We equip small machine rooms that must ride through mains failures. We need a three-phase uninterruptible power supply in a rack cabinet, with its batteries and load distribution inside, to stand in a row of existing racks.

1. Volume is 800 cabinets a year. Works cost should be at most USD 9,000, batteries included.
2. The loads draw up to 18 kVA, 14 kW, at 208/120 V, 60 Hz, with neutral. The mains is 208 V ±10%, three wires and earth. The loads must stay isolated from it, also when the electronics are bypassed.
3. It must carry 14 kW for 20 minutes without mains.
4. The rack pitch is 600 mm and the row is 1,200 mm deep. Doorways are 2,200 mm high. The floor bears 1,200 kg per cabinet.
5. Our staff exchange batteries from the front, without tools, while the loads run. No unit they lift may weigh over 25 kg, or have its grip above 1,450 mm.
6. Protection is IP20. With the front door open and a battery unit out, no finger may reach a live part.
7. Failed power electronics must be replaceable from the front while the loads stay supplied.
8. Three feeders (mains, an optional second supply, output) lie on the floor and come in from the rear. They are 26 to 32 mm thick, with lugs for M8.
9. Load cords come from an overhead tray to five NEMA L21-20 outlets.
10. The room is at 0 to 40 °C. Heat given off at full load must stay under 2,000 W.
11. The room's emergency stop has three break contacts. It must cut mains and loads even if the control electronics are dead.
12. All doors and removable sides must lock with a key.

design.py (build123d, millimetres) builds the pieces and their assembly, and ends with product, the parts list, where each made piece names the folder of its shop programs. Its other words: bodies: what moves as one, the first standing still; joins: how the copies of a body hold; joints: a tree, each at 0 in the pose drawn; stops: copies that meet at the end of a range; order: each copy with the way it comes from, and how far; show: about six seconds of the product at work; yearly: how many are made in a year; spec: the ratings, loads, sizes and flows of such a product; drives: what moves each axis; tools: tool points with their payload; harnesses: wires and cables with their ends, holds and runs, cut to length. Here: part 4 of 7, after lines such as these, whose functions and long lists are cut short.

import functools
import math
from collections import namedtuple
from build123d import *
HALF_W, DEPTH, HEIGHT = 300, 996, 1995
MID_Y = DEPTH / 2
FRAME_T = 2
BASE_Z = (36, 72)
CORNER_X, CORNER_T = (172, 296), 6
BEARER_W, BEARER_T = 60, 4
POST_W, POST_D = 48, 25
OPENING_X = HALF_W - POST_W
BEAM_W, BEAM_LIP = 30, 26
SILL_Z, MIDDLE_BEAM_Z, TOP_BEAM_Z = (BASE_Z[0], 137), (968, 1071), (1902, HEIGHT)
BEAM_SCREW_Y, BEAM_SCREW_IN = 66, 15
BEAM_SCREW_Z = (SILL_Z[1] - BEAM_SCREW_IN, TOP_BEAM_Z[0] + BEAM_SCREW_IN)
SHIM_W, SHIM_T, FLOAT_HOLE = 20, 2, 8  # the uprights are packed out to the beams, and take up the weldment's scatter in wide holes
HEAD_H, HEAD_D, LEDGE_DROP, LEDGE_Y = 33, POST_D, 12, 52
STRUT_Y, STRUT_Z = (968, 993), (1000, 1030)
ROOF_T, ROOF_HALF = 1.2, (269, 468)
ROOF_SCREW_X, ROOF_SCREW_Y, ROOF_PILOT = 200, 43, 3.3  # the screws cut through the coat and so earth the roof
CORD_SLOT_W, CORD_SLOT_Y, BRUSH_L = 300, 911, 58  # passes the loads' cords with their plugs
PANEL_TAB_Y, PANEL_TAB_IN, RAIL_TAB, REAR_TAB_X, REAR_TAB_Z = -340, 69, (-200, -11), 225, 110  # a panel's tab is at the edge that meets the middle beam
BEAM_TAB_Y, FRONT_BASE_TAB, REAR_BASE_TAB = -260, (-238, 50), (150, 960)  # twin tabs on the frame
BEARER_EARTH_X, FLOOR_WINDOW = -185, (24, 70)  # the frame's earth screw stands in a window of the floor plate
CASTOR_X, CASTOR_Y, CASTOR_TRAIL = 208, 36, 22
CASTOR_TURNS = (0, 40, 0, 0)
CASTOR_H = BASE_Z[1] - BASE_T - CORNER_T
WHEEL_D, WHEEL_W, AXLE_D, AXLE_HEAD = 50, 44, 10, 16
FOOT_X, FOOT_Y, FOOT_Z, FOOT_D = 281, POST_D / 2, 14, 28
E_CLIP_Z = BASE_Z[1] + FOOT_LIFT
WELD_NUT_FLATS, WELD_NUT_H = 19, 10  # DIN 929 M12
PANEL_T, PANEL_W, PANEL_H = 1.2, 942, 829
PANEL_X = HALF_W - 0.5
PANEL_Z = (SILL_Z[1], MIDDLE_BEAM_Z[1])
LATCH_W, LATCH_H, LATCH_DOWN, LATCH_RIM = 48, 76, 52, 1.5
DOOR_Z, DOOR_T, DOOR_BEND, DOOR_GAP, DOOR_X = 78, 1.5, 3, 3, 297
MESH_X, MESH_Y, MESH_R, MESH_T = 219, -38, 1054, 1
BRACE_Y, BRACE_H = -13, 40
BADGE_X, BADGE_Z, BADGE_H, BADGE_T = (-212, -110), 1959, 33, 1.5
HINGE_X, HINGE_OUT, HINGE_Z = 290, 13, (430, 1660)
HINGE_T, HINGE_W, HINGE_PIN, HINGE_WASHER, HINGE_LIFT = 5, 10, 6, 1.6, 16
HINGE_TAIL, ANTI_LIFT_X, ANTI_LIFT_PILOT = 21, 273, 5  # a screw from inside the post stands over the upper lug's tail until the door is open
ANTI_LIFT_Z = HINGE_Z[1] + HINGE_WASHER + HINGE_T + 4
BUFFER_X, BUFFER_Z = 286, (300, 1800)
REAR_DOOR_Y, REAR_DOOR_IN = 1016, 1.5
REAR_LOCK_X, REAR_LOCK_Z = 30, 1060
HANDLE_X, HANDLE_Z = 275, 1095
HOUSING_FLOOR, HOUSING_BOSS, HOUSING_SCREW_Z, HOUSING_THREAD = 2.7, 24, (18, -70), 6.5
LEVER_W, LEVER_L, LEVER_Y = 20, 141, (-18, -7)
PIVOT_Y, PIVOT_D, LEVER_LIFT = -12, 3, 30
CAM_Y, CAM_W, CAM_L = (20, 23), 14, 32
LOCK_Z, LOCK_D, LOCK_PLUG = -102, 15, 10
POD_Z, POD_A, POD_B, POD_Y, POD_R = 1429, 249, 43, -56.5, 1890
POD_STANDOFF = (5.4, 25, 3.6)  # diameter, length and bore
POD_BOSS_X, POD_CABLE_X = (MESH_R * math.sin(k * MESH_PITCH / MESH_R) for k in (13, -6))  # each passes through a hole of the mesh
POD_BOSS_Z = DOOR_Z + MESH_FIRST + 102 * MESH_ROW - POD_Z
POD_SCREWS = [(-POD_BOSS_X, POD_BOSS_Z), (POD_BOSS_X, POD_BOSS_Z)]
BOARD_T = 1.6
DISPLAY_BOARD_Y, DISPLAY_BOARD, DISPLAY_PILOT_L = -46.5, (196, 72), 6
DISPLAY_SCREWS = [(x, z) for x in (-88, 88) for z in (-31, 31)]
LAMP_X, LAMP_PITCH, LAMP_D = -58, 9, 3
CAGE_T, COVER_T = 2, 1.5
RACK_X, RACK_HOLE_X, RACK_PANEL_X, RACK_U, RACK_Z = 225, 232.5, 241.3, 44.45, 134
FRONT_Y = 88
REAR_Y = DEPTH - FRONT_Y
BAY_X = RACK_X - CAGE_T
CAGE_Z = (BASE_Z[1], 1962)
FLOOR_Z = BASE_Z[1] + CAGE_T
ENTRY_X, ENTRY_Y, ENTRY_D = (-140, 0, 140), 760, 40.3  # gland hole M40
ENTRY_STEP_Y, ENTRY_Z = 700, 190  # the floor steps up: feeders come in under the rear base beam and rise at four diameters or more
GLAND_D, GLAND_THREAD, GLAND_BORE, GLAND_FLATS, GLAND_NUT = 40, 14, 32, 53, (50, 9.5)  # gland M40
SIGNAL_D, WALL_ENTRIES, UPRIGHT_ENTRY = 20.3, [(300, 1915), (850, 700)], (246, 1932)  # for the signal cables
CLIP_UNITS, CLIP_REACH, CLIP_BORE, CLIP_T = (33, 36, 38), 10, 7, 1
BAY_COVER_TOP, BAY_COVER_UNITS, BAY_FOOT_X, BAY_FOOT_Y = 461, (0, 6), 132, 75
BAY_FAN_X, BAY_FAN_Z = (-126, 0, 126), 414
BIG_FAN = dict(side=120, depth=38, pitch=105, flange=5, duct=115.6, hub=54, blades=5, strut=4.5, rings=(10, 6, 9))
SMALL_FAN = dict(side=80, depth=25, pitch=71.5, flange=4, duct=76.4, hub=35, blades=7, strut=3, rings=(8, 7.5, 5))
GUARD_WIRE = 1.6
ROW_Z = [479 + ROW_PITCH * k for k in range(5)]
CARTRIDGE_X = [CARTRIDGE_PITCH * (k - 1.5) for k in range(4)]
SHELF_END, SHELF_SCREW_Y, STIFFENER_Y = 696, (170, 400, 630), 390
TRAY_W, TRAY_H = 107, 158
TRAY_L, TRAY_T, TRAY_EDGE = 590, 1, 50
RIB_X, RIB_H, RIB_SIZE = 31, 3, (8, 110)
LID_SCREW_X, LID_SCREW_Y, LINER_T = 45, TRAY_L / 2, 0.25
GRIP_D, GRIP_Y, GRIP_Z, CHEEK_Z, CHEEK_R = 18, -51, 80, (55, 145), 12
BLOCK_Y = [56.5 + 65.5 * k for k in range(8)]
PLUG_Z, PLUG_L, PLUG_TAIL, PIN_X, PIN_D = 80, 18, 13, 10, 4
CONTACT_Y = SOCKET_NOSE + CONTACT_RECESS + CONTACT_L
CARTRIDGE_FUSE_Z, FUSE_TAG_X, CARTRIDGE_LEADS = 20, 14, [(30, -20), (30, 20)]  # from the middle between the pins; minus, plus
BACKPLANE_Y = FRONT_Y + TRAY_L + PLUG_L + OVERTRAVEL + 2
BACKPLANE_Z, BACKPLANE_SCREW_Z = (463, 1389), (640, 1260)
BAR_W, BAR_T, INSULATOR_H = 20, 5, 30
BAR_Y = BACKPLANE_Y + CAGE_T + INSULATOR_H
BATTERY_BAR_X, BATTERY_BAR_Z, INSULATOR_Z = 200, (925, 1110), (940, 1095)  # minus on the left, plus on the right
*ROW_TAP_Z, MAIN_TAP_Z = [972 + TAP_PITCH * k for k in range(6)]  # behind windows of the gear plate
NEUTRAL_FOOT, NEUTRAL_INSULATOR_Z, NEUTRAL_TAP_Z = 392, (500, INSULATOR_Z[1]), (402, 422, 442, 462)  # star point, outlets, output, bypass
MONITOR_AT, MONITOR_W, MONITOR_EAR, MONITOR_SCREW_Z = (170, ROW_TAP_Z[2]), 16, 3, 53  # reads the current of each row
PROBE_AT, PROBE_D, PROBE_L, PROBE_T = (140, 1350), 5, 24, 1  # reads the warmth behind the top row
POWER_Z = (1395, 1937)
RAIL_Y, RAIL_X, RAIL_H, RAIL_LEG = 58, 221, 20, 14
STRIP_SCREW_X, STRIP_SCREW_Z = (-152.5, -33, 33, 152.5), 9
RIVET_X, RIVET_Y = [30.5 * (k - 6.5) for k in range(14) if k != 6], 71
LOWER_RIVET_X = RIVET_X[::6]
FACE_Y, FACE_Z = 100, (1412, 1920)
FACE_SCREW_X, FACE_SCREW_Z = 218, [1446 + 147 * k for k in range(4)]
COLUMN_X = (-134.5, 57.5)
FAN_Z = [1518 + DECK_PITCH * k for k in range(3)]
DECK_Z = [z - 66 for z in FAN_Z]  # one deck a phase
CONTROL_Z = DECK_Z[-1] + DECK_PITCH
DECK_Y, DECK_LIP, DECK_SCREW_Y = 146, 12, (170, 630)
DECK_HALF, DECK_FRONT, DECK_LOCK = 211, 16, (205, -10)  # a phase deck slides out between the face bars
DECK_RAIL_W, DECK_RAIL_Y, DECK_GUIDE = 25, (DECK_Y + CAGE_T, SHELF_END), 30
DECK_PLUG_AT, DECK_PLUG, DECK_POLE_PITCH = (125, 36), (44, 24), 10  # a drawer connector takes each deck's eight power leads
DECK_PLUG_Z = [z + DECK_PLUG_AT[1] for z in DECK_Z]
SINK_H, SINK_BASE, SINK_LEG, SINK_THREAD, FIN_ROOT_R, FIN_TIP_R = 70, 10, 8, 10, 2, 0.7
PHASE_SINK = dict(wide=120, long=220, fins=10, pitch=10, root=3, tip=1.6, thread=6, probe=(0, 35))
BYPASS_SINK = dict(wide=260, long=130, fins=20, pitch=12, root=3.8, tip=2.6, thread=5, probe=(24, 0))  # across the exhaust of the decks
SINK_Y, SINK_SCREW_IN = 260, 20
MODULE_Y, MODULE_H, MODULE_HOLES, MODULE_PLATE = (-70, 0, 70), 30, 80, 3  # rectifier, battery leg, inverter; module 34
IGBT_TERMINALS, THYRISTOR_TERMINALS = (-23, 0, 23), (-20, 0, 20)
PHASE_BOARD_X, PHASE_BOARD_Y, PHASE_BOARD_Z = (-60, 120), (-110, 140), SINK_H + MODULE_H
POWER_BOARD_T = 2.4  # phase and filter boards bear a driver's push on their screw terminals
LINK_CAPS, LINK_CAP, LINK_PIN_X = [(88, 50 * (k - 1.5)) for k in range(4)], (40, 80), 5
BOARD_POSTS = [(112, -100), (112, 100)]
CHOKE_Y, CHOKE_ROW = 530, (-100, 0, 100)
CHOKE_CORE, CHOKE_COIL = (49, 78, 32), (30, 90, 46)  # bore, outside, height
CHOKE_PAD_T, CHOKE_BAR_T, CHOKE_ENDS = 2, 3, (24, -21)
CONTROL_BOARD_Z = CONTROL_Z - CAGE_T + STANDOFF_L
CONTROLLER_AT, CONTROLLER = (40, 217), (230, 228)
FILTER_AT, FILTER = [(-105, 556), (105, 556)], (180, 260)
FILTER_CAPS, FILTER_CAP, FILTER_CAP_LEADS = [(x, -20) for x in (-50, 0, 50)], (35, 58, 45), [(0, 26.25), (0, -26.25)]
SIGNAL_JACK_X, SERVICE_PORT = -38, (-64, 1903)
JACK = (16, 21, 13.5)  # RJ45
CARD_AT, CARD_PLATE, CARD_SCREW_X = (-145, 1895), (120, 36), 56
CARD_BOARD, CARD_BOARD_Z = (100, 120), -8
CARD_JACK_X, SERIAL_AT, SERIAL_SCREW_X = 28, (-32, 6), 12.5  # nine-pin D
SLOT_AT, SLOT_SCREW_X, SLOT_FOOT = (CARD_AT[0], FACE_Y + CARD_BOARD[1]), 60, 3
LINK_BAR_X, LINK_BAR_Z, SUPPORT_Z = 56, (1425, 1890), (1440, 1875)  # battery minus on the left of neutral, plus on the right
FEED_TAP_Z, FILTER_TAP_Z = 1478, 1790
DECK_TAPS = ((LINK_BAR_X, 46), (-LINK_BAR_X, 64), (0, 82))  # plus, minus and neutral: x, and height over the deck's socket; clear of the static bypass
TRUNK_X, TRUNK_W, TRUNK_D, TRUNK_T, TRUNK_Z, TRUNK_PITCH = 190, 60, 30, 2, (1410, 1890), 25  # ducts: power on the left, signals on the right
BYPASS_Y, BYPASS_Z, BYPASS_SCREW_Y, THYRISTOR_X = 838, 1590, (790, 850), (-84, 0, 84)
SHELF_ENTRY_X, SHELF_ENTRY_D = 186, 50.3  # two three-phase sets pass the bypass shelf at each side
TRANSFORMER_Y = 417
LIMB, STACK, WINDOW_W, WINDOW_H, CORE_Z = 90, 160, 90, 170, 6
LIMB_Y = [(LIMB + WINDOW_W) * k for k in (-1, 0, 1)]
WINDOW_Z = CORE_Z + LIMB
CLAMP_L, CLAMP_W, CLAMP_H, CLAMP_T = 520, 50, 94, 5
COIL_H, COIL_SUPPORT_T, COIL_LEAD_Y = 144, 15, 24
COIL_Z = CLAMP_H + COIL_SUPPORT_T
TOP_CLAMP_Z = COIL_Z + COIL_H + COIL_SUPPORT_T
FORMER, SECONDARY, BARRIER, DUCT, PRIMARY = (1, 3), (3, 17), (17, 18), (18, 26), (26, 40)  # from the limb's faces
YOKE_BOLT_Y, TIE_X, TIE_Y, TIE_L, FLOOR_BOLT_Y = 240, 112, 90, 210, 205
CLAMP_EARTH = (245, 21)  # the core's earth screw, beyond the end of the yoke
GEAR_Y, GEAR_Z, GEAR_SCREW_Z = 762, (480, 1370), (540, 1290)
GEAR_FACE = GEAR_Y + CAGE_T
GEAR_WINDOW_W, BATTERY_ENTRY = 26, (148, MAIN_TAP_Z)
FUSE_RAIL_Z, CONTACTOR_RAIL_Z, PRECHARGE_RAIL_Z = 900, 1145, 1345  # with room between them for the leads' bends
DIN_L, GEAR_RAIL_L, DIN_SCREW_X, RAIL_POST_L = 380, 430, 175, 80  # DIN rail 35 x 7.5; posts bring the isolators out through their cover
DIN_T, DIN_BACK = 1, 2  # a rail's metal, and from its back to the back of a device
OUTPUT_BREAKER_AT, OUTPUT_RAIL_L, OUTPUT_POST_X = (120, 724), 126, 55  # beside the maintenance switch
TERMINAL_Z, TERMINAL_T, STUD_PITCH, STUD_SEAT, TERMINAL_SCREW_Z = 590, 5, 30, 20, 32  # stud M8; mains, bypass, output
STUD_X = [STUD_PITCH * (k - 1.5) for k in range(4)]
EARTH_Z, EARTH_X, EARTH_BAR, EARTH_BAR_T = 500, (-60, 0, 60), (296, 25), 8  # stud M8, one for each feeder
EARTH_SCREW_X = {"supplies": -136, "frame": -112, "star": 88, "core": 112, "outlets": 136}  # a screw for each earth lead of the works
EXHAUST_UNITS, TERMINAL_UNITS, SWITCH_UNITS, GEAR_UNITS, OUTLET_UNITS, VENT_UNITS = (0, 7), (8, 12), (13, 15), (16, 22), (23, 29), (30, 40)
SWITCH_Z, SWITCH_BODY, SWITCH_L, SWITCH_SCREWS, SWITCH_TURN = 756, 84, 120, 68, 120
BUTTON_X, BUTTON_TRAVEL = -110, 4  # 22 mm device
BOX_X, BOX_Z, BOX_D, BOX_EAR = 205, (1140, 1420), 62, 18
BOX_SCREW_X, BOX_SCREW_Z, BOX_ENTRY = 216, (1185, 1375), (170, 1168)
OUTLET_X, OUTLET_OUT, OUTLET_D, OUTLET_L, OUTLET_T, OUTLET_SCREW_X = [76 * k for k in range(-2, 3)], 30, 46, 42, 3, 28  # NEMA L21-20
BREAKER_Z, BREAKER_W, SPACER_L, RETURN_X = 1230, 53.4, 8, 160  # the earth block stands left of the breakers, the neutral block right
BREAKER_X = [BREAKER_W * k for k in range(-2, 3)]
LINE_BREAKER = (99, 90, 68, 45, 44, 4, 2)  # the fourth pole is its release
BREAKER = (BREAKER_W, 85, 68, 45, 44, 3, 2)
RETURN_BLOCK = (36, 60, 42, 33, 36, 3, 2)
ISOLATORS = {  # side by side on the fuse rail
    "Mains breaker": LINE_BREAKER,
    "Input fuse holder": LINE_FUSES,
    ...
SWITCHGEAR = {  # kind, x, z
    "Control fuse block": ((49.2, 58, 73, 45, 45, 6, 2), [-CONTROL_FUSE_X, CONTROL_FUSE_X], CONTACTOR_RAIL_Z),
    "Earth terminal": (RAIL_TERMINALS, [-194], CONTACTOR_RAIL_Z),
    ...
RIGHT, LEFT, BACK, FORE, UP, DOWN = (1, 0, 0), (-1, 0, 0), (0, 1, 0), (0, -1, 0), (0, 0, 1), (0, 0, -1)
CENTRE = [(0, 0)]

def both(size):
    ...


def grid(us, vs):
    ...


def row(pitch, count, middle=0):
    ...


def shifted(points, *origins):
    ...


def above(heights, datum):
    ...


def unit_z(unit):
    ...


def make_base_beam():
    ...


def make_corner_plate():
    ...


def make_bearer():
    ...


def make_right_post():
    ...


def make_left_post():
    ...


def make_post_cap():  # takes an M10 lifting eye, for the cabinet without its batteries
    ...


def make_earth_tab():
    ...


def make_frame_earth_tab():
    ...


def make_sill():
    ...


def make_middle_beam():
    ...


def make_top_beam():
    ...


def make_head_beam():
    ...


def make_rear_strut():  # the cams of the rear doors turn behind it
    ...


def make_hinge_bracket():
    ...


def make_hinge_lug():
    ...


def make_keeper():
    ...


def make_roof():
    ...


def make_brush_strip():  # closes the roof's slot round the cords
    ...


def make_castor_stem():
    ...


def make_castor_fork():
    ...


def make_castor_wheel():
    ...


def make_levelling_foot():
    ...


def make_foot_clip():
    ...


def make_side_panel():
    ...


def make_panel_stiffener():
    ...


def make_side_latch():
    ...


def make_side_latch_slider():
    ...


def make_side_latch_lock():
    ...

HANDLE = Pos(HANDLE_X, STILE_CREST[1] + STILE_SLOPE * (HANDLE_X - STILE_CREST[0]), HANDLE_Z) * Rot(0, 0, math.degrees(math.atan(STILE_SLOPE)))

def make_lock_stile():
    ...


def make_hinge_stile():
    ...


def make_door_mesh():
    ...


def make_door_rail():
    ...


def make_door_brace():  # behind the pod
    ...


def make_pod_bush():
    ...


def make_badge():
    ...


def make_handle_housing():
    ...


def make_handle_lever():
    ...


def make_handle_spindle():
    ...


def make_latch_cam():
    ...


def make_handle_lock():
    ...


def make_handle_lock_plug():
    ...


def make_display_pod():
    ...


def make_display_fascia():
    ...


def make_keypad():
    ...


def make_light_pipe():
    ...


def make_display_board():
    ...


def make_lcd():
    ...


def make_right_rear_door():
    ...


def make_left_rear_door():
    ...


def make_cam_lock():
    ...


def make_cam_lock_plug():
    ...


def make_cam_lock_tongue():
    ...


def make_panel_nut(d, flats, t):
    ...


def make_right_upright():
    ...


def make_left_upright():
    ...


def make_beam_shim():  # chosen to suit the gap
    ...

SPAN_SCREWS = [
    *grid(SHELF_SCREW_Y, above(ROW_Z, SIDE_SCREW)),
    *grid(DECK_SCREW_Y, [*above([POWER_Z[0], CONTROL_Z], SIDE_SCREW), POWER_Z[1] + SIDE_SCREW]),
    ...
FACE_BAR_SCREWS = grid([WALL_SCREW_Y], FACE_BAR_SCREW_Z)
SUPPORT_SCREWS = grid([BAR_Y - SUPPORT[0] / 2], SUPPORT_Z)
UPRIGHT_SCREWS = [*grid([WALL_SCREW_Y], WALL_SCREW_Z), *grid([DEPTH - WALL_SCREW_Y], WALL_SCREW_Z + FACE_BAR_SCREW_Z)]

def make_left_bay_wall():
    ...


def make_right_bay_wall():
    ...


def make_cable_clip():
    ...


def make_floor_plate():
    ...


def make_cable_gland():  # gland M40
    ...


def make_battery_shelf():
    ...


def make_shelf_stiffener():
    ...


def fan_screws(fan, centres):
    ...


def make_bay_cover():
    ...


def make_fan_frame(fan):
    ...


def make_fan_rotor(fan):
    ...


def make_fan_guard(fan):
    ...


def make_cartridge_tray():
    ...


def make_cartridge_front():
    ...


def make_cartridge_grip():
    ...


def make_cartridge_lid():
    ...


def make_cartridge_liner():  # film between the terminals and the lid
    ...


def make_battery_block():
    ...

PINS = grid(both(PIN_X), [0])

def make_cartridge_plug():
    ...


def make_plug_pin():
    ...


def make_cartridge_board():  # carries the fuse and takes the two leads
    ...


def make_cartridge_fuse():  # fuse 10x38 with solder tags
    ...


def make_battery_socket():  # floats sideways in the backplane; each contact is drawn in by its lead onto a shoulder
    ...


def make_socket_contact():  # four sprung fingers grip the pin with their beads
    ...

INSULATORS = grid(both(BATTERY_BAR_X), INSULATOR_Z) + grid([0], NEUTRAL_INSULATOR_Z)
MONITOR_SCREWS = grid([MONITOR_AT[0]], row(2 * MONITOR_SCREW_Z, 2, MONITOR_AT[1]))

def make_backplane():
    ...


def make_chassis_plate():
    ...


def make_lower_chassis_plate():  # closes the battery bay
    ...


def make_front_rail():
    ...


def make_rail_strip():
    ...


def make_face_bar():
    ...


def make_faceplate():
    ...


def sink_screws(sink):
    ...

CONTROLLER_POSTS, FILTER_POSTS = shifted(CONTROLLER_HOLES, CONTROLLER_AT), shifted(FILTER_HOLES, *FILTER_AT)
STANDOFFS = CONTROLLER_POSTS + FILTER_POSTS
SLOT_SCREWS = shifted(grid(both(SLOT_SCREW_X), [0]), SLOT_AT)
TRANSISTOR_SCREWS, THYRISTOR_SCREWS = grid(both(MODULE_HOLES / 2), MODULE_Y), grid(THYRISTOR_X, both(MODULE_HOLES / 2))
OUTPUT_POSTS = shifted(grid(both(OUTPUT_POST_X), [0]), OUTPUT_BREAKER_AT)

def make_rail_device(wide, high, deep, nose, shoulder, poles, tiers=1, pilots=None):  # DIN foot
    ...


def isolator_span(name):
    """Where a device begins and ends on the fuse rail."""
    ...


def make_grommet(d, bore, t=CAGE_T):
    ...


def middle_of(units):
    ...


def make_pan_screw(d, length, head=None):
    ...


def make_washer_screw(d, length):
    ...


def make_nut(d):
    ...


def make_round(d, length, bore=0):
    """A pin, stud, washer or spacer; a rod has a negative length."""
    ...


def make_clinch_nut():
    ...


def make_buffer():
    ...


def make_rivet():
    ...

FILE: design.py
# Where the copies lie


def on(way, level, points=CENTRE, turn=0):
    """Places on a plane across x, y or z, with their own z along way."""
    k = [abs(c) for c in way].index(1)
    return [Plane((*point[:k], level, *point[k:]), RIGHT if k else BACK, way).location * Rot(0, 0, turn) for point in points]


def within(origins, places):
    return [origin * place for origin in origins for place in places]


def twice(*places):
    """These, and the same after half a turn about the cabinet's middle."""
    return within([Pos(), Pos(0, DEPTH) * Rot(0, 0, 180)], places)


def outward(x, points):
    return on(RIGHT, x, points) + on(LEFT, -x, points)


def stacked(x, y, heights):
    return [Pos(x, y, z) for z in heights]


CASTORS = [place * Rot(0, 0, turn) for place, turn in zip(twice(*on(UP, 0, grid(both(CASTOR_X), [CASTOR_Y]))), CASTOR_TURNS)]
FEET = grid(both(FOOT_X), [FOOT_Y])
BEAM_SCREWS = grid((BEAM_SCREW_Y, DEPTH - BEAM_SCREW_Y), BEAM_SCREW_Z)
PANELS = twice(*stacked(PANEL_X, MID_Y, PANEL_Z))
LATCHES = within(PANELS, [Pos(0, 0, PANEL_H - LATCH_DOWN)])
HINGES = [(-HINGE_X, -HINGE_OUT), (HINGE_X, DEPTH + HINGE_OUT), (-HINGE_X, DEPTH + HINGE_OUT)]
KNUCKLES = [Pos(x, y, z) for x, y in HINGES for z in HINGE_Z]
REAR_LOCKS = grid((REAR_LOCK_X, -REAR_LOCK_X), [REAR_LOCK_Z])
POD = [Pos(0, 0, POD_Z)]
PLACES = {
    "Base beam": twice(Pos(0, 0, BASE_Z[0])),
    "Corner plate": twice(*within([Pos(0, 0, CASTOR_H + CORNER_T / 2)], [Rot(0, turn, 0) * Pos(CASTOR_X, 0) for turn in (180, 0)])),
    "Bearer": on(UP, BASE_Z[1], grid([0], row(2 * FLOOR_BOLT_Y, 2, TRANSFORMER_Y))),
    "Right post": twice(Pos(HALF_W, 0, BASE_Z[1])),
    "Left post": twice(Pos(-HALF_W, 0, BASE_Z[1])),
    "Post cap": twice(*on(UP, HEIGHT, grid(both(HALF_W - POST_W / 2), [POST_D / 2]))),
    "Sill": twice(Pos(HALF_W, MID_Y, SILL_Z[0])),
    "Middle beam": twice(Pos(HALF_W, MID_Y, MIDDLE_BEAM_Z[0])),
    "Top beam": twice(Pos(HALF_W, MID_Y, TOP_BEAM_Z[0])),
    "Beam nut": twice(*on(RIGHT, HALF_W - BEAM_W + FRAME_T, BEAM_SCREWS)),
    "Head beam": twice(Pos(0, 0, HEIGHT)),
    "Rear strut": [Pos(0, STRUT_Y[1], STRUT_Z[0])],
    "Keeper": [Pos(OPENING_X, 0, HANDLE_Z)],
    "Hinge bracket": [place * Rot(0, 0, 180 * (place.position.Y > 0)) for place in KNUCKLES],
    "Hinge pin": within(KNUCKLES, on(UP, -HINGE_T)),
    "Hinge washer": KNUCKLES,
    "Hinge lug": [place * Pos(0, 0, HINGE_WASHER) * Rot(0, 0, 180 * (place.position.X > 0)) for place in KNUCKLES],
    "Buffer": on(BACK, 0, grid([BUFFER_X], BUFFER_Z)) + on(FORE, DEPTH, [(0, HEIGHT - HEAD_H / 2)]),
    "Roof": [Pos(0, MID_Y, HEIGHT - LEDGE_DROP)],
    "Brush strip": [Pos(0, CORD_SLOT_Y, HEIGHT - LEDGE_DROP + ROOF_T)],
    "Castor stem": within(CASTORS, on(UP, CASTOR_H)),
    "Castor fork": CASTORS,
    "Castor wheel": within(CASTORS, [Pos(0, -CASTOR_TRAIL, WHEEL_D / 2)]),
    "Castor nut": within(CASTORS, on(UP, BASE_Z[1])),
    "Foot nut": twice(*on(DOWN, CASTOR_H, FEET)),
    "Levelling foot": twice(*on(UP, FOOT_Z, FEET)),
    "Foot clip": twice(*(Pos(x, y, FOOT_Z + E_CLIP_Z) * Rot(0, 0, math.copysign(35, x) - 90) for x, y in FEET)),
    "Side panel": PANELS,
    "Panel stiffener": within(PANELS, on(RIGHT, -PANEL_T, [(0, PANEL_H / 2)])),
    "Panel earth tab": [panel * tab for panel, tab in zip(PANELS, 2 * on(LEFT, -PANEL_T, grid([PANEL_TAB_Y], (PANEL_H - PANEL_TAB_IN, PANEL_TAB_IN))))],
    "Frame earth tab": [
        *twice(*on(LEFT, HALF_W - FRAME_T, [(MID_Y + BEAM_TAB_Y, sum(MIDDLE_BEAM_Z) / 2)])),
        *on(UP, BASE_Z[1], [FRONT_BASE_TAB, REAR_BASE_TAB, (-REAR_BASE_TAB[0], REAR_BASE_TAB[1])]),
    ],
    "Side latch": LATCHES,
    "Side latch slider": LATCHES,
    "Side latch lock": LATCHES,
    "Lock stile": [Pos(DOOR_X, 0, DOOR_Z)],
    "Hinge stile": [Pos(-DOOR_X, 0, DOOR_Z)],
    "Door mesh": [Pos(0, MESH_Y, DOOR_Z)],
    "Door rail": [Pos(0, 0, DOOR_Z), Pos(0, 0, HEIGHT) * Rot(0, 180, 0)],
    "Door brace": [Pos(0, BRACE_Y, POD_Z)],
    "Pod standoff": within(POD, on(FORE, BRACE_Y + DOOR_T, POD_SCREWS)),
    "Pod bush": within(POD, on(BACK, BRACE_Y + DOOR_T, [(POD_CABLE_X, POD_BOSS_Z)])),
    "Badge": [Pos(0, MESH_Y + MESH_R, BADGE_Z) * Rot(0, 0, math.degrees(math.asin(sum(BADGE_X) / 2 / MESH_R))) * Pos(0, -MESH_R)],
    "Handle housing": [HANDLE],
    "Handle lever": [HANDLE],
    "Handle spindle": [HANDLE],
    "Lever pin": within([HANDLE], on(RIGHT, -LEVER_W / 2, [(PIVOT_Y, 0)])),
    "Latch cam": [HANDLE * Pos(0, CAM_Y[0])],

    "Handle lock": [HANDLE * Pos(0, 0, LOCK_Z)],
    "Handle lock plug": [HANDLE * Pos(0, 0, LOCK_Z)],
    "Display pod": POD,
    "Display fascia": POD,
    "Keypad": POD,
    "Light pipe": [Pos(LAMP_X, 0, POD_Z)],
    "Display board": within(POD, on(FORE, DISPLAY_BOARD_Y + BOARD_T)),
    "LCD": within(POD, on(FORE, DISPLAY_BOARD_Y + BOARD_T)),
    "Right rear door": [Pos(DOOR_X, REAR_DOOR_Y, DOOR_Z)],
    "Left rear door": [Pos(-DOOR_X, REAR_DOOR_Y, DOOR_Z)],
    "Door earth tab": on(UP, DOOR_Z + DOOR_T, [RAIL_TAB], 90) + on(FORE, REAR_DOOR_Y - DOOR_T, grid((REAR_TAB_X, -REAR_TAB_X), [REAR_TAB_Z])),
    "Cam lock": on(BACK, REAR_DOOR_Y, REAR_LOCKS, 90),
    "Cam lock plug": on(BACK, REAR_DOOR_Y, REAR_LOCKS, 90),
    "Cam lock tongue": on(BACK, REAR_DOOR_Y, REAR_LOCKS, 90),
    "Cam lock nut": on(FORE, REAR_DOOR_Y - DOOR_T, REAR_LOCKS),
}

# Cage, fans and batteries
CHASSIS = [Pos(0, RAIL_Y, POWER_Z[0]) * Rot(0, 180, 0), Pos(0, RAIL_Y, POWER_Z[1])]
BIG_FANS, SMALL_FANS = grid(COLUMN_X, FAN_Z), grid(BAY_FAN_X, [BAY_FAN_Z])
BIG_INLET_Y = FACE_Y + COVER_T + GUARD_WIRE
CARTRIDGES = [Pos(x, FRONT_Y, z) for x, z in grid(CARTRIDGE_X, ROW_Z)]
PLUGS = within(CARTRIDGES, [Pos(0, TRAY_L, PLUG_Z)])
SOCKETS = within(CARTRIDGES, [Pos(0, BACKPLANE_Y - FRONT_Y, PLUG_Z)])
CLIPS = on(FORE, FRONT_Y, grid([-RACK_HOLE_X], map(unit_z, CLIP_UNITS)))
TAPS = [
    *grid(both(BATTERY_BAR_X), [*ROW_TAP_Z, MAIN_TAP_Z]),
    *grid([0], [*NEUTRAL_TAP_Z, *ROW_TAP_Z, FILTER_TAP_Z]),
    *grid(both(LINK_BAR_X), [FEED_TAP_Z]),
    *shifted(DECK_TAPS, *grid([0], DECK_PLUG_Z)),
]
PROBE = on(BACK, BACKPLANE_Y + CAGE_T, [PROBE_AT], 180)[0]
PLACES |= {
    "Right upright": twice(Pos(RACK_X, FRONT_Y, CAGE_Z[0])),
    "Left upright": twice(Pos(-RACK_X, FRONT_Y, CAGE_Z[0])),
    "Left bay wall": [Pos(CAGE_T / 2 - RACK_X, MID_Y, CAGE_Z[0])],
    "Right bay wall": [Pos(RACK_X - CAGE_T / 2, MID_Y, CAGE_Z[0])],
    "Floor plate": [Pos(0, TRANSFORMER_Y, BASE_Z[1])],
    "Beam shim": on(RIGHT, HALF_W - BEAM_W - SHIM_T, BEAM_SCREWS, -90) + on(LEFT, BEAM_W + SHIM_T - HALF_W, BEAM_SCREWS, 90),
    "Cable gland": on(UP, ENTRY_Z, grid(ENTRY_X, [ENTRY_Y])),
    "Gland nut": on(DOWN, ENTRY_Z - CAGE_T, grid(ENTRY_X, [ENTRY_Y])),
    "Entry grommet": on(BACK, GEAR_FACE, [BATTERY_ENTRY]) + on(BACK, REAR_Y + CAGE_T, [BOX_ENTRY]),
    "Signal grommet": on(LEFT, -RACK_X, WALL_ENTRIES) + on(FORE, FRONT_Y, [(-UPRIGHT_ENTRY[0], UPRIGHT_ENTRY[1])]),
    "Cable clip": CLIPS,
    "Battery shelf": stacked(0, FRONT_Y, ROW_Z),
    "Shelf stiffener": stacked(0, STIFFENER_Y, above(ROW_Z, CAGE_T)),
    "Bay cover": [Pos(0, FRONT_Y, BASE_Z[1])],
    "Lower chassis plate": CHASSIS[:1],
    "Chassis plate": CHASSIS[1:],
    "Front rail": CHASSIS,
    "Rail strip": CHASSIS,
    "Rail rivet": [chassis * Pos(x, RIVET_Y - RAIL_Y, CAGE_T) for chassis, xs in zip(CHASSIS, (LOWER_RIVET_X, RIVET_X)) for x in xs],
    "Face bar": on(UP, FACE_Z[0], grid(both(FACE_SCREW_X), [FACE_Y + COVER_T])),
    "Faceplate": [Pos(0, FACE_Y, FACE_Z[0])],
    "Power fan": on(FORE, BIG_INLET_Y + BIG_FAN["depth"], BIG_FANS),
    "Power fan rotor": on(FORE, BIG_INLET_Y + BIG_FAN["depth"], BIG_FANS),
    "Power fan guard": on(FORE, BIG_INLET_Y, BIG_FANS),
    "Bay fan": on(FORE, FRONT_Y + SMALL_FAN["depth"], SMALL_FANS),
    "Bay fan rotor": on(FORE, FRONT_Y + SMALL_FAN["depth"], SMALL_FANS),
    "Bay fan guard": on(FORE, FRONT_Y - COVER_T, SMALL_FANS),
    "Cartridge tray": CARTRIDGES,
    "Cartridge front": CARTRIDGES,
    "Cartridge grip": within(CARTRIDGES, on(RIGHT, 0, [(GRIP_Y, GRIP_Z)])),
    "Cartridge lid": within(CARTRIDGES, [Pos(TRAY_W / 2 - TRAY_T, 0)]),
    "Cartridge liner": within(CARTRIDGES, [Pos(TRAY_W / 2 - 2 * TRAY_T, 0)]),
    "Battery block": within(CARTRIDGES, on(UP, TRAY_T + RIB_H, grid([TRAY_T - TRAY_W / 2], BLOCK_Y))),
    "Cartridge plug": PLUGS,
    "Plug pin": within(PLUGS, on(BACK, 0, PINS)),
    "Cartridge board": within(PLUGS, on(FORE, -PLUG_TAIL)),
    "Cartridge fuse": within(PLUGS, on(FORE, -PLUG_TAIL - BOARD_T, [(0, CARTRIDGE_FUSE_Z)])),
    "Battery socket": SOCKETS,
    "Socket contact": within(SOCKETS, on(FORE, CONTACT_Y, PINS)),
    "Backplane": [Pos(0, BACKPLANE_Y, BACKPLANE_Z[0])],
    "Battery probe": [PROBE],
    "Insulator": on(BACK, BACKPLANE_Y + CAGE_T, INSULATORS),
    "Row monitor": on(BACK, BACKPLANE_Y + CAGE_T, [MONITOR_AT]),
    "Battery bar": on(UP, BATTERY_BAR_Z[0], grid(both(BATTERY_BAR_X), [BAR_Y])),
    "Neutral bar": [Pos(0, BAR_Y, NEUTRAL_FOOT)],
    "Bar clamp": on(BACK, BAR_Y + BAR_T, TAPS),
}

# Converters and control
SINKS = [Pos(x, SINK_Y, z) for x, z in grid(COLUMN_X, DECK_Z)]
CHOKE_BANKS = [Pos(x, CHOKE_Y, z) for x, z in grid(COLUMN_X, DECK_Z)]
CHOKES = within(CHOKE_BANKS, on(UP, CHOKE_PAD_T + CHOKE_COIL[2] / 2, grid([0], CHOKE_ROW), 180))
BYPASS = [Pos(0, BYPASS_Y, BYPASS_Z)]
CARD = [Pos(CARD_AT[0], FACE_Y, CARD_AT[1])]
CONTROL_TOP, FILTER_TOP = CONTROL_BOARD_Z + BOARD_T, CONTROL_BOARD_Z + POWER_BOARD_T
SIGNAL_JACK = Pos(SIGNAL_JACK_X, CONTROLLER_AT[1] - CONTROLLER[1] / 2, CONTROL_TOP)
PLACES |= {
    "Deck rail": within(stacked(0, sum(DECK_RAIL_Y) / 2, above(DECK_Z, CAGE_T)), [Rot(0, 0, turn) * Pos(BAY_X, 0) for turn in (0, 180)]),
    "Phase deck": stacked(0, DECK_Y, DECK_Z),
    "Deck plug": stacked(DECK_PLUG_AT[0], SHELF_END, DECK_PLUG_Z),
    "Deck socket": stacked(DECK_PLUG_AT[0], BAR_Y, DECK_PLUG_Z),
    "Socket post": [Pos(DECK_PLUG_AT[0], BAR_Y, SUPPORT_Z[0])],
    "Phase sink": SINKS,
    "Transistor module": within(SINKS, on(UP, SINK_H, grid([0], MODULE_Y))),
    "Phase board": within(SINKS, on(UP, PHASE_BOARD_Z)),
    "Link capacitor": within(SINKS, on(UP, PHASE_BOARD_Z, LINK_CAPS)),
    "Board post": within(SINKS, on(UP, 0, BOARD_POSTS)),
    "Choke pad": CHOKE_BANKS,
    "Choke core": CHOKES,
    "Choke winding": CHOKES,
    "Choke clamp": within(CHOKE_BANKS, on(UP, CHOKE_PAD_T + CHOKE_COIL[2])),
    "Bypass shelf": BYPASS,
    "Shelf grommet": within(BYPASS, on(UP, 0, grid(both(SHELF_ENTRY_X), [0]))),
    "Bypass sink": BYPASS,
    "Thyristor module": within(BYPASS, on(UP, SINK_H, grid(THYRISTOR_X, [0]), 90)),
    "Sink probe": within(SINKS, on(UP, SINK_H, [PHASE_SINK["probe"]])) + within(BYPASS, on(UP, SINK_H, [BYPASS_SINK["probe"]])),
    "Bar support": stacked(0, BAR_Y, SUPPORT_Z),
    "Link bar": on(UP, LINK_BAR_Z[0], grid(both(LINK_BAR_X), [BAR_Y])),
    "Wiring duct": on(UP, sum(TRUNK_Z) / 2, grid(both(TRUNK_X), [BAR_Y])),
    "Control deck": [Pos(0, DECK_Y, CONTROL_Z)],
    "Standoff": on(UP, CONTROL_Z - CAGE_T, STANDOFFS),
    "Controller board": on(UP, CONTROL_BOARD_Z, [CONTROLLER_AT]),
    "Filter board": on(UP, CONTROL_BOARD_Z, FILTER_AT),
    "Filter capacitor": on(UP, FILTER_TOP, shifted(FILTER_CAPS, *FILTER_AT)),
    "Signal jack": [SIGNAL_JACK],
    "Signal plug": [SIGNAL_JACK * Pos(0, 0, JACK[2] / 2)],
    "Service port": [Pos(SERVICE_PORT[0], FACE_Y, CONTROL_TOP)],
    "Card slot": on(UP, CONTROL_Z, [SLOT_AT]),
    "Card plate": CARD,
    "Network board": within(CARD, [Pos(0, CARD_BOARD[1] / 2, CARD_BOARD_Z)]),
    "Network jack": within(CARD, [Pos(CARD_JACK_X, -COVER_T, CARD_BOARD_Z + BOARD_T)]),
    "Serial socket": within(CARD, [Pos(SERIAL_AT[0], 0, SERIAL_AT[1])]),
}

# Transformer
TRANSFORMER = [Pos(0, TRANSFORMER_Y, FLOOR_Z)]
CORE_FACES = within(TRANSFORMER, [Rot(0, 0, turn) * Pos(STACK / 2, 0) for turn in (0, 180)])
COILS = within(TRANSFORMER, on(UP, COIL_Z, grid([0], LIMB_Y)))
YOKE_BOLTS = grid(both(YOKE_BOLT_Y), (CLAMP_H / 2, TOP_CLAMP_Z + CLAMP_H / 2))
TIES = within(CORE_FACES, on(UP, COIL_Z + COIL_H / 2, grid([TIE_X - STACK / 2], both(TIE_Y))))
TIE_GRIP = COIL_H / 2 + COIL_SUPPORT_T + CLAMP_T
PLACES |= {
    "Transformer core": within(TRANSFORMER, on(UP, CORE_Z)),
    "Transformer yoke": within(TRANSFORMER, on(UP, WINDOW_Z + WINDOW_H)),
    "Core clamp": within(stacked(0, 0, (0, TOP_CLAMP_Z)), CORE_FACES),
    "Coil support": within(CORE_FACES, on(UP, CLAMP_H)) + within(CORE_FACES, on(DOWN, TOP_CLAMP_Z)),
    "Coil former": within(TRANSFORMER, on(UP, WINDOW_Z, grid([0], LIMB_Y))),
    "Secondary winding": COILS,
    "Coil barrier": COILS,
    "Duct stick": within(COILS, on(UP, 0, grid(both((STACK + sum(DUCT)) / 2), [0])) + on(UP, 0, grid([0], both((LIMB + sum(DUCT)) / 2)), 90)),
    "Primary winding": COILS,
    "Thermal switch": [COILS[1] * Pos(STACK / 2 + PRIMARY[1], 0, 0.75 * COIL_H)],
    "Yoke bolt": within(TRANSFORMER, on(LEFT, -STACK / 2 - CLAMP_T, YOKE_BOLTS)),
    "Yoke nut": within(TRANSFORMER, on(RIGHT, STACK / 2 + CLAMP_T, YOKE_BOLTS)),
    "Tie rod": within(TIES, on(UP, TIE_L / 2)),
    "Upper tie nut": within(TIES, on(UP, TIE_GRIP)),
    "Lower tie nut": within(TIES, on(DOWN, -TIE_GRIP)),
    "Floor bolt": within(CORE_FACES, on(UP, CLAMP_T, grid([TIE_X - STACK / 2], both(FLOOR_BOLT_Y)))),
    "Floor nut": within(PLACES["Bearer"], on(DOWN, -BEARER_T, grid(both(TIE_X), [0]))),
}

# Rear gear
RACK_PANELS = {  # units of the screws, thickness
    "Exhaust cover": (EXHAUST_UNITS, COVER_T),
    "Terminal cover": (TERMINAL_UNITS, COVER_T),
    "Switch panel": (SWITCH_UNITS, CAGE_T),
    "Gear cover": (GEAR_UNITS, COVER_T),
    "Distribution plate": (OUTLET_UNITS, CAGE_T),
    "Vent cover": (VENT_UNITS, COVER_T),
}
FUSE_RAIL_Y, BOX_Y = GEAR_FACE + RAIL_POST_L, REAR_Y + CAGE_T
BREAKER_Y = BOX_Y + SPACER_L + DIN_BACK
TERMINALS = on(BACK, GEAR_FACE, grid(ENTRY_X, [TERMINAL_Z]))
STUDS = within(TERMINALS, on(UP, STUD_SEAT, grid(STUD_X, [0])))
EARTH_SEATS = on(BACK, GEAR_FACE + EARTH_BAR_T, grid(EARTH_X, [EARTH_Z]))
EARTH_POINTS = {
    **dict(zip(EARTH_SCREW_X, on(BACK, GEAR_FACE + EARTH_BAR_T, grid(EARTH_SCREW_X.values(), [EARTH_Z])))),
    "bearer": PLACES["Bearer"][1] * Pos(BEARER_EARTH_X, 0),
    "clamp": PLACES["Core clamp"][2] * on(RIGHT, CLAMP_T, [CLAMP_EARTH])[0],
}
SWITCH, BUTTON = on(BACK, REAR_Y, [(0, SWITCH_Z)]), on(BACK, BOX_Y, [(BUTTON_X, SWITCH_Z)])
OUTLETS = on(UP, BOX_Z[1], grid(OUTLET_X, [BOX_Y + OUTLET_OUT]))
PLACES |= {
    "Gear plate": [Pos(0, GEAR_Y, GEAR_Z[0])],
    "Gear rail": on(BACK, GEAR_FACE, grid([0], (CONTACTOR_RAIL_Z, PRECHARGE_RAIL_Z))),
    "Rail post": on(BACK, GEAR_FACE, grid(both(DIN_SCREW_X), [FUSE_RAIL_Z]) + OUTPUT_POSTS),
    "Fuse rail": on(BACK, FUSE_RAIL_Y, [(0, FUSE_RAIL_Z)]),
    "Output rail": on(BACK, FUSE_RAIL_Y, [OUTPUT_BREAKER_AT]),
    "Output breaker": on(BACK, FUSE_RAIL_Y + DIN_BACK, [OUTPUT_BREAKER_AT]),
    **{name: on(BACK, FUSE_RAIL_Y + DIN_BACK, [(sum(isolator_span(name)) / 2, FUSE_RAIL_Z)]) for name in ISOLATORS},
    **{name: on(BACK, GEAR_FACE + DIN_BACK, grid(xs, [z])) for name, (_, xs, z) in SWITCHGEAR.items()},
    "Terminal block": TERMINALS,
    "Terminal stud": STUDS,
    "Terminal nut": STUDS + EARTH_SEATS,
    "Earth stud": on(BACK, GEAR_Y, grid(EARTH_X, [EARTH_Z])),
    "Earth bar": on(BACK, GEAR_FACE, [(0, EARTH_Z)]),
    **{name: [Pos(0, REAR_Y, middle_of(units))] for name, (units, _) in RACK_PANELS.items()},
    "Bypass switch": SWITCH,
    "Bypass shaft": SWITCH,
    "Bypass knob": SWITCH,
    "Request button": BUTTON,
    "Request button cap": BUTTON,
    "Request button nut": within(BUTTON, on(DOWN, -CAGE_T)),
    "Distribution box": [Pos(0, BOX_Y, BOX_Z[0])],
    "Outlet shelf": [Pos(0, BOX_Y, BOX_Z[1])],
    "Rail spacer": on(BACK, BOX_Y, grid(both(DIN_SCREW_X), [BREAKER_Z])),
    "Breaker rail": on(BACK, BOX_Y + SPACER_L, [(0, BREAKER_Z)]),
    "Breaker": on(BACK, BREAKER_Y, grid(BREAKER_X, [BREAKER_Z])),
    "Comb bar": on(BACK, BREAKER_Y, [(0, BREAKER_Z)]),
    "Earth block": on(BACK, BREAKER_Y, [(-RETURN_X, BREAKER_Z)]),
    "Neutral block": on(BACK, BREAKER_Y, [(RETURN_X, BREAKER_Z)]),
    "Outlet": OUTLETS,
}

# Pan head screws: diameter, length, places. Sizes that aren't whole numbers cut their own thread.
SCREWS = {
    "Roof screw": (4.2, 9.5, twice(*on(UP, HEIGHT - LEDGE_DROP + ROOF_T, grid(both(ROOF_SCREW_X), [ROOF_SCREW_Y])))),
    "Anti-lift screw": (6.3, 19, on(BACK, FRAME_T, [(-ANTI_LIFT_X, ANTI_LIFT_Z)]) + on(FORE, DEPTH - FRAME_T, grid(both(ANTI_LIFT_X), [ANTI_LIFT_Z]))),
    "Housing screw": (4, 6, within([HANDLE], on(BACK, DOOR_T, grid([0], HOUSING_SCREW_Z)))),
    "Cam screw": (4, 8, within([HANDLE], on(BACK, CAM_Y[1]))),
    "Display screw": (2.9, 6.5, within(POD, on(BACK, DISPLAY_BOARD_Y + BOARD_T, DISPLAY_SCREWS))),
    "Pod screw": (3.5, 32, within(POD, on(BACK, BRACE_Y + DOOR_T, POD_SCREWS))),
    "Wall screw": (5, 6, outward(RACK_X, SPAN_SCREWS)),
    "Support screw": (5, 12, outward(RACK_X, SUPPORT_SCREWS)),
    "Bay foot screw": (5, 8, on(UP, BASE_Z[1] + COVER_T, grid(both(BAY_FOOT_X), [BAY_FOOT_Y]))),
    "Clip screw": (5, 6, within(CLIPS, on(UP, 2 * CLIP_T))),
    "Strip screw": (4, 6, within(CHASSIS, on(FORE, -CAGE_T, grid(STRIP_SCREW_X, [STRIP_SCREW_Z])))),
    "Faceplate screw": (4, 8, on(FORE, FACE_Y, grid(both(FACE_SCREW_X), FACE_SCREW_Z))),
    "Lid screw": (2.9, 6.5, within(CARTRIDGES, on(UP, TRAY_H + TRAY_T, [(LID_SCREW_X, LID_SCREW_Y)]))),
    "Probe screw": (5, 6, within([PROBE], on(UP, PROBE_T))),
    "Insulator screw": (6, 10, on(FORE, BACKPLANE_Y, INSULATORS)),
    "Monitor screw": (4, 6, on(BACK, BACKPLANE_Y + CAGE_T + MONITOR_EAR, MONITOR_SCREWS)),
    "Battery bar screw": (6, 12, on(BACK, BAR_Y + BAR_T, INSULATORS)),
    "Link bar screw": (6, 16, on(BACK, BAR_Y + BAR_T, grid(row(LINK_BAR_X, 3), SUPPORT_Z))),
    "Duct screw": (5, 12, on(BACK, BAR_Y + TRUNK_T, grid(both(TRUNK_X), SUPPORT_Z))),
    "Socket post screw": (5, 12, on(BACK, BAR_Y + CAGE_T, grid([DECK_PLUG_AT[0]], SUPPORT_Z))),
    "Deck screw": (4, 6, within(PLACES["Phase deck"], on(FORE, 0, grid(both(DECK_LOCK[0]), [DECK_LOCK[1]])))),
    "Sink screw": (4, 8, within(SINKS, on(DOWN, -CAGE_T, sink_screws(PHASE_SINK)))),
    "Transistor screw": (6, 12, within(SINKS, on(UP, SINK_H + MODULE_PLATE, TRANSISTOR_SCREWS))),
    "Post screw": (4, 8, within(SINKS, on(UP, PHASE_BOARD_Z + POWER_BOARD_T, BOARD_POSTS))),
    "Choke screw": (5, 8, within(CHOKE_BANKS, on(UP, CHOKE_PAD_T + CHOKE_BAR_T, grid([0], CHOKE_ROW)))),
    "Bypass sink screw": (4, 8, within(BYPASS, on(DOWN, -CAGE_T, sink_screws(BYPASS_SINK)))),
    "Thyristor screw": (5, 12, within(BYPASS, on(UP, SINK_H + MODULE_PLATE, THYRISTOR_SCREWS))),
    "Control board screw": (3, 6, on(UP, CONTROL_TOP, CONTROLLER_POSTS) + on(UP, FILTER_TOP, FILTER_POSTS)),
    "Card slot screw": (3, 6, on(UP, CONTROL_Z + SLOT_FOOT, SLOT_SCREWS)),
    "Serial screw": (3, 6, within(CARD, on(FORE, -COVER_T, shifted(grid(both(SERIAL_SCREW_X), [0]), SERIAL_AT)))),
    "Card screw": (3, 6, within(CARD, on(FORE, -COVER_T, grid(both(CARD_SCREW_X), [0])))),
    "Gear rail screw": (5, 6, within(PLACES["Gear rail"] + PLACES["Fuse rail"], on(UP, DIN_T, grid(both(DIN_SCREW_X), [0]))) + on(BACK, FUSE_RAIL_Y + DIN_T, OUTPUT_POSTS)),
    "Terminal block screw": (5, 10, within(TERMINALS, on(UP, TERMINAL_T, grid([0], both(TERMINAL_SCREW_Z))))),
    "Switch screw": (5, 10, within(SWITCH, on(UP, CAGE_T, grid(row(SWITCH_SCREWS, 2), row(SWITCH_SCREWS, 2))))),
    "Breaker rail screw": (5, 12, on(BACK, BOX_Y + SPACER_L + DIN_T, grid(both(DIN_SCREW_X), [BREAKER_Z]))),
    "Outlet screw": (3, 6, within(OUTLETS, on(UP, OUTLET_T, grid(both(OUTLET_SCREW_X), [0])))),
}
# Teeth under a flange cut through the coat, and bond what they hold. A conical washer keeps a current joint tight.
SERRATED, SPRUNG = "paint-cutting serrated flange", "captive conical spring washer"

WASHER_SCREWS = {
    "Beam screw": (5, 10, outward(BEAM_W + SHIM_T + CAGE_T - HALF_W, BEAM_SCREWS), SERRATED),
    "Upright screw": (5, 6, outward(RACK_X + CAGE_T, UPRIGHT_SCREWS), SERRATED),
    "Face bar screw": (5, 12, outward(RACK_X + CAGE_T, FACE_BAR_SCREWS), SERRATED),
    "Bay cover screw": (5, 8, on(FORE, FRONT_Y - COVER_T, grid(both(RACK_HOLE_X), map(unit_z, BAY_COVER_UNITS))), SERRATED),
    "Rack screw": (5, 8, [place for units, t in RACK_PANELS.values() for place in on(BACK, REAR_Y + t, grid(both(RACK_HOLE_X), map(unit_z, units)))], SERRATED),
    "Box screw": (4, 6, on(BACK, BOX_Y + COVER_T, grid(both(BOX_SCREW_X), BOX_SCREW_Z)), SERRATED),
    "Phase board screw": (5, 10, within(SINKS, on(UP, PHASE_BOARD_Z + POWER_BOARD_T, grid(IGBT_TERMINALS, MODULE_Y))), SPRUNG),
    "Earth screw": (6, 10, list(EARTH_POINTS.values()), SPRUNG),
}
FAN_SCREW, FAN_SCREW_HEAD = (5, 10), (7.5, 2)
PLACES |= {
    **{name: places for name, (_, _, places, *_) in (SCREWS | WASHER_SCREWS).items()},
    "Power fan screw": on(FORE, FACE_Y, fan_screws(BIG_FAN, BIG_FANS)),
    "Bay fan screw": on(FORE, FRONT_Y - COVER_T - GUARD_WIRE, fan_screws(SMALL_FAN, SMALL_FANS)),
}


def copies(name, piece):
    return [place * piece for place in PLACES[name]]


def screws(name):
    return copies(name, make_pan_screw(*SCREWS[name][:2]) if name in SCREWS else make_washer_screw(*WASHER_SCREWS[name][:2]))


DEVICES = {**ISOLATORS, **{name: kind for name, (kind, _, _) in SWITCHGEAR.items()}}
DEVICES |= {"Output breaker": LINE_BREAKER, "Breaker": BREAKER, "Earth block": RETURN_BLOCK, "Neutral block": RETURN_BLOCK}


def devices(name):
    return copies(name, make_rail_device(*DEVICES[name]))


if __name__ == "__main__":
    assembly = Compound(children=[
        *copies("Base beam", make_base_beam()),  # Base beam
        *copies("Corner plate", make_corner_plate()),  # Corner plate
        *copies("Bearer", make_bearer()),  # Bearer
        *copies("Right post", make_right_post()),  # Right post
        *copies("Left post", make_left_post()),  # Left post
        *copies("Post cap", make_post_cap()),  # Post cap
        *copies("Sill", make_sill()),  # Sill
        *copies("Middle beam", make_middle_beam()),  # Middle beam
        *copies("Top beam", make_top_beam()),  # Top beam
        *copies("Beam nut", make_clinch_nut()),  # Beam nut
        *copies("Head beam", make_head_beam()),  # Head beam
        *copies("Rear strut", make_rear_strut()),  # Rear strut
        *copies("Keeper", make_keeper()),  # Keeper
        *copies("Hinge bracket", make_hinge_bracket()),  # Hinge bracket
        *copies("Hinge pin", make_round(HINGE_PIN, 20)),  # Hinge pin
        *copies("Hinge washer", make_round(12, HINGE_WASHER, 6.4)),  # Hinge washer
        *copies("Hinge lug", make_hinge_lug()),  # Hinge lug
        *copies("Buffer", make_buffer()),  # Buffer
        *copies("Roof", make_roof()),  # Roof
        *copies("Brush strip", make_brush_strip()),  # Brush strip
        *copies("Castor stem", make_castor_stem()),  # Castor stem
        *copies("Castor fork", make_castor_fork()),  # Castor fork
        *copies("Castor wheel", make_castor_wheel()),  # Castor wheel
        *copies("Castor nut", make_nut(16)),  # Castor nut
        *copies("Foot nut", make_panel_nut(12, WELD_NUT_FLATS, WELD_NUT_H)),  # Foot nut
        *copies("Levelling foot", make_levelling_foot()),  # Levelling foot
        *copies("Foot clip", make_foot_clip()),  # Foot clip
        *copies("Side panel", make_side_panel()),  # Side panel
        *copies("Panel stiffener", make_panel_stiffener()),  # Panel stiffener
        *copies("Panel earth tab", make_earth_tab()),  # Panel earth tab
        *copies("Frame earth tab", make_frame_earth_tab()),  # Frame earth tab
        *copies("Side latch", make_side_latch()),  # Side latch
        *copies("Side latch slider", make_side_latch_slider()),  # Side latch slider
        *copies("Side latch lock", make_side_latch_lock()),  # Side latch lock
        *copies("Lock stile", make_lock_stile()),  # Lock stile
        *copies("Hinge stile", make_hinge_stile()),  # Hinge stile
        *copies("Door mesh", make_door_mesh()),  # Door mesh
        *copies("Door rail", make_door_rail()),  # Door rail
        *copies("Door brace", make_door_brace()),  # Door brace
        *copies("Pod standoff", make_round(*POD_STANDOFF)),  # Pod standoff
        *copies("Pod bush", make_pod_bush()),  # Pod bush
        *copies("Badge", make_badge()),  # Badge
        *copies("Handle housing", make_handle_housing()),  # Handle housing
        *copies("Handle lever", make_handle_lever()),  # Handle lever
        *copies("Handle spindle", make_handle_spindle()),  # Handle spindle
        *copies("Lever pin", make_round(PIVOT_D, LEVER_W)),  # Lever pin
        *copies("Latch cam", make_latch_cam()),  # Latch cam
        *copies("Handle lock", make_handle_lock()),  # Handle lock
        *copies("Handle lock plug", make_handle_lock_plug()),  # Handle lock plug
        *copies("Display pod", make_display_pod()),  # Display pod
        *copies("Display fascia", make_display_fascia()),  # Display fascia
        *copies("Keypad", make_keypad()),  # Keypad
        *copies("Light pipe", make_light_pipe()),  # Light pipe
        *copies("Display board", make_display_board()),  # Display board
        *copies("LCD", make_lcd()),  # LCD
        *copies("Right rear door", make_right_rear_door()),  # Right rear door
        *copies("Left rear door", make_left_rear_door()),  # Left rear door
        *copies("Door earth tab", make_earth_tab()),  # Door earth tab
        *copies("Cam lock", make_cam_lock()),  # Cam lock
        *copies("Cam lock plug", make_cam_lock_plug()),  # Cam lock plug
        *copies("Cam lock tongue", make_cam_lock_tongue()),  # Cam lock tongue
        *copies("Cam lock nut", make_panel_nut(19, 22, 3)),  # Cam lock nut
        *copies("Right upright", make_right_upright()),  # Right upright
        *copies("Left upright", make_left_upright()),  # Left upright
        *copies("Left bay wall", make_left_bay_wall()),  # Left bay wall
        *copies("Right bay wall", make_right_bay_wall()),  # Right bay wall
        *copies("Floor plate", make_floor_plate()),  # Floor plate
        *copies("Beam shim", make_beam_shim()),  # Beam shim
        *copies("Cable gland", make_cable_gland()),  # Cable gland
        *copies("Gland nut", make_panel_nut(GLAND_D, *GLAND_NUT)),  # Gland nut
        *copies("Entry grommet", make_grommet(40, 32)),  # Entry grommet
        *copies("Signal grommet", make_grommet(20, 13)),  # Signal grommet
        *copies("Cable clip", make_cable_clip()),  # Cable clip
        *copies("Battery shelf", make_battery_shelf()),  # Battery shelf
        *copies("Shelf stiffener", make_shelf_stiffener()),  # Shelf stiffener
        *copies("Bay cover", make_bay_cover()),  # Bay cover
        *copies("Chassis plate", make_chassis_plate()),  # Chassis plate
        *copies("Lower chassis plate", make_lower_chassis_plate()),  # Lower chassis plate
        *copies("Front rail", make_front_rail()),  # Front rail
        *copies("Rail strip", make_rail_strip()),  # Rail strip
        *copies("Rail rivet", make_rivet()),  # Rail rivet
        *copies("Face bar", make_face_bar()),  # Face bar
        *copies("Faceplate", make_faceplate()),  # Faceplate
        *copies("Power fan", make_fan_frame(BIG_FAN)),  # Power fan
        *copies("Power fan rotor", make_fan_rotor(BIG_FAN)),  # Power fan rotor
        *copies("Power fan guard", make_fan_guard(BIG_FAN)),  # Power fan guard
        *copies("Bay fan", make_fan_frame(SMALL_FAN)),  # Bay fan
        *copies("Bay fan rotor", make_fan_rotor(SMALL_FAN)),  # Bay fan rotor
        *copies("Bay fan guard", make_fan_guard(SMALL_FAN)),  # Bay fan guard
        *copies("Cartridge tray", make_cartridge_tray()),  # Cartridge tray
        *copies("Cartridge front", make_cartridge_front()),  # Cartridge front
        *copies("Cartridge grip", make_cartridge_grip()),  # Cartridge grip
        *copies("Cartridge lid", make_cartridge_lid()),  # Cartridge lid
        *copies("Cartridge liner", make_cartridge_liner()),  # Cartridge liner
        *copies("Battery block", make_battery_block()),  # Battery block
        *copies("Cartridge plug", make_cartridge_plug()),  # Cartridge plug
        *copies("Plug pin", make_plug_pin()),  # Plug pin
        *copies("Cartridge board", make_cartridge_board()),  # Cartridge board
        *copies("Cartridge fuse", make_cartridge_fuse()),  # Cartridge fuse
        *copies("Battery socket", make_battery_socket()),  # Battery socket
        *copies("Socket contact", make_socket_contact()),  # Socket contact
        *copies("Backplane", make_backplane()),  # Backplane
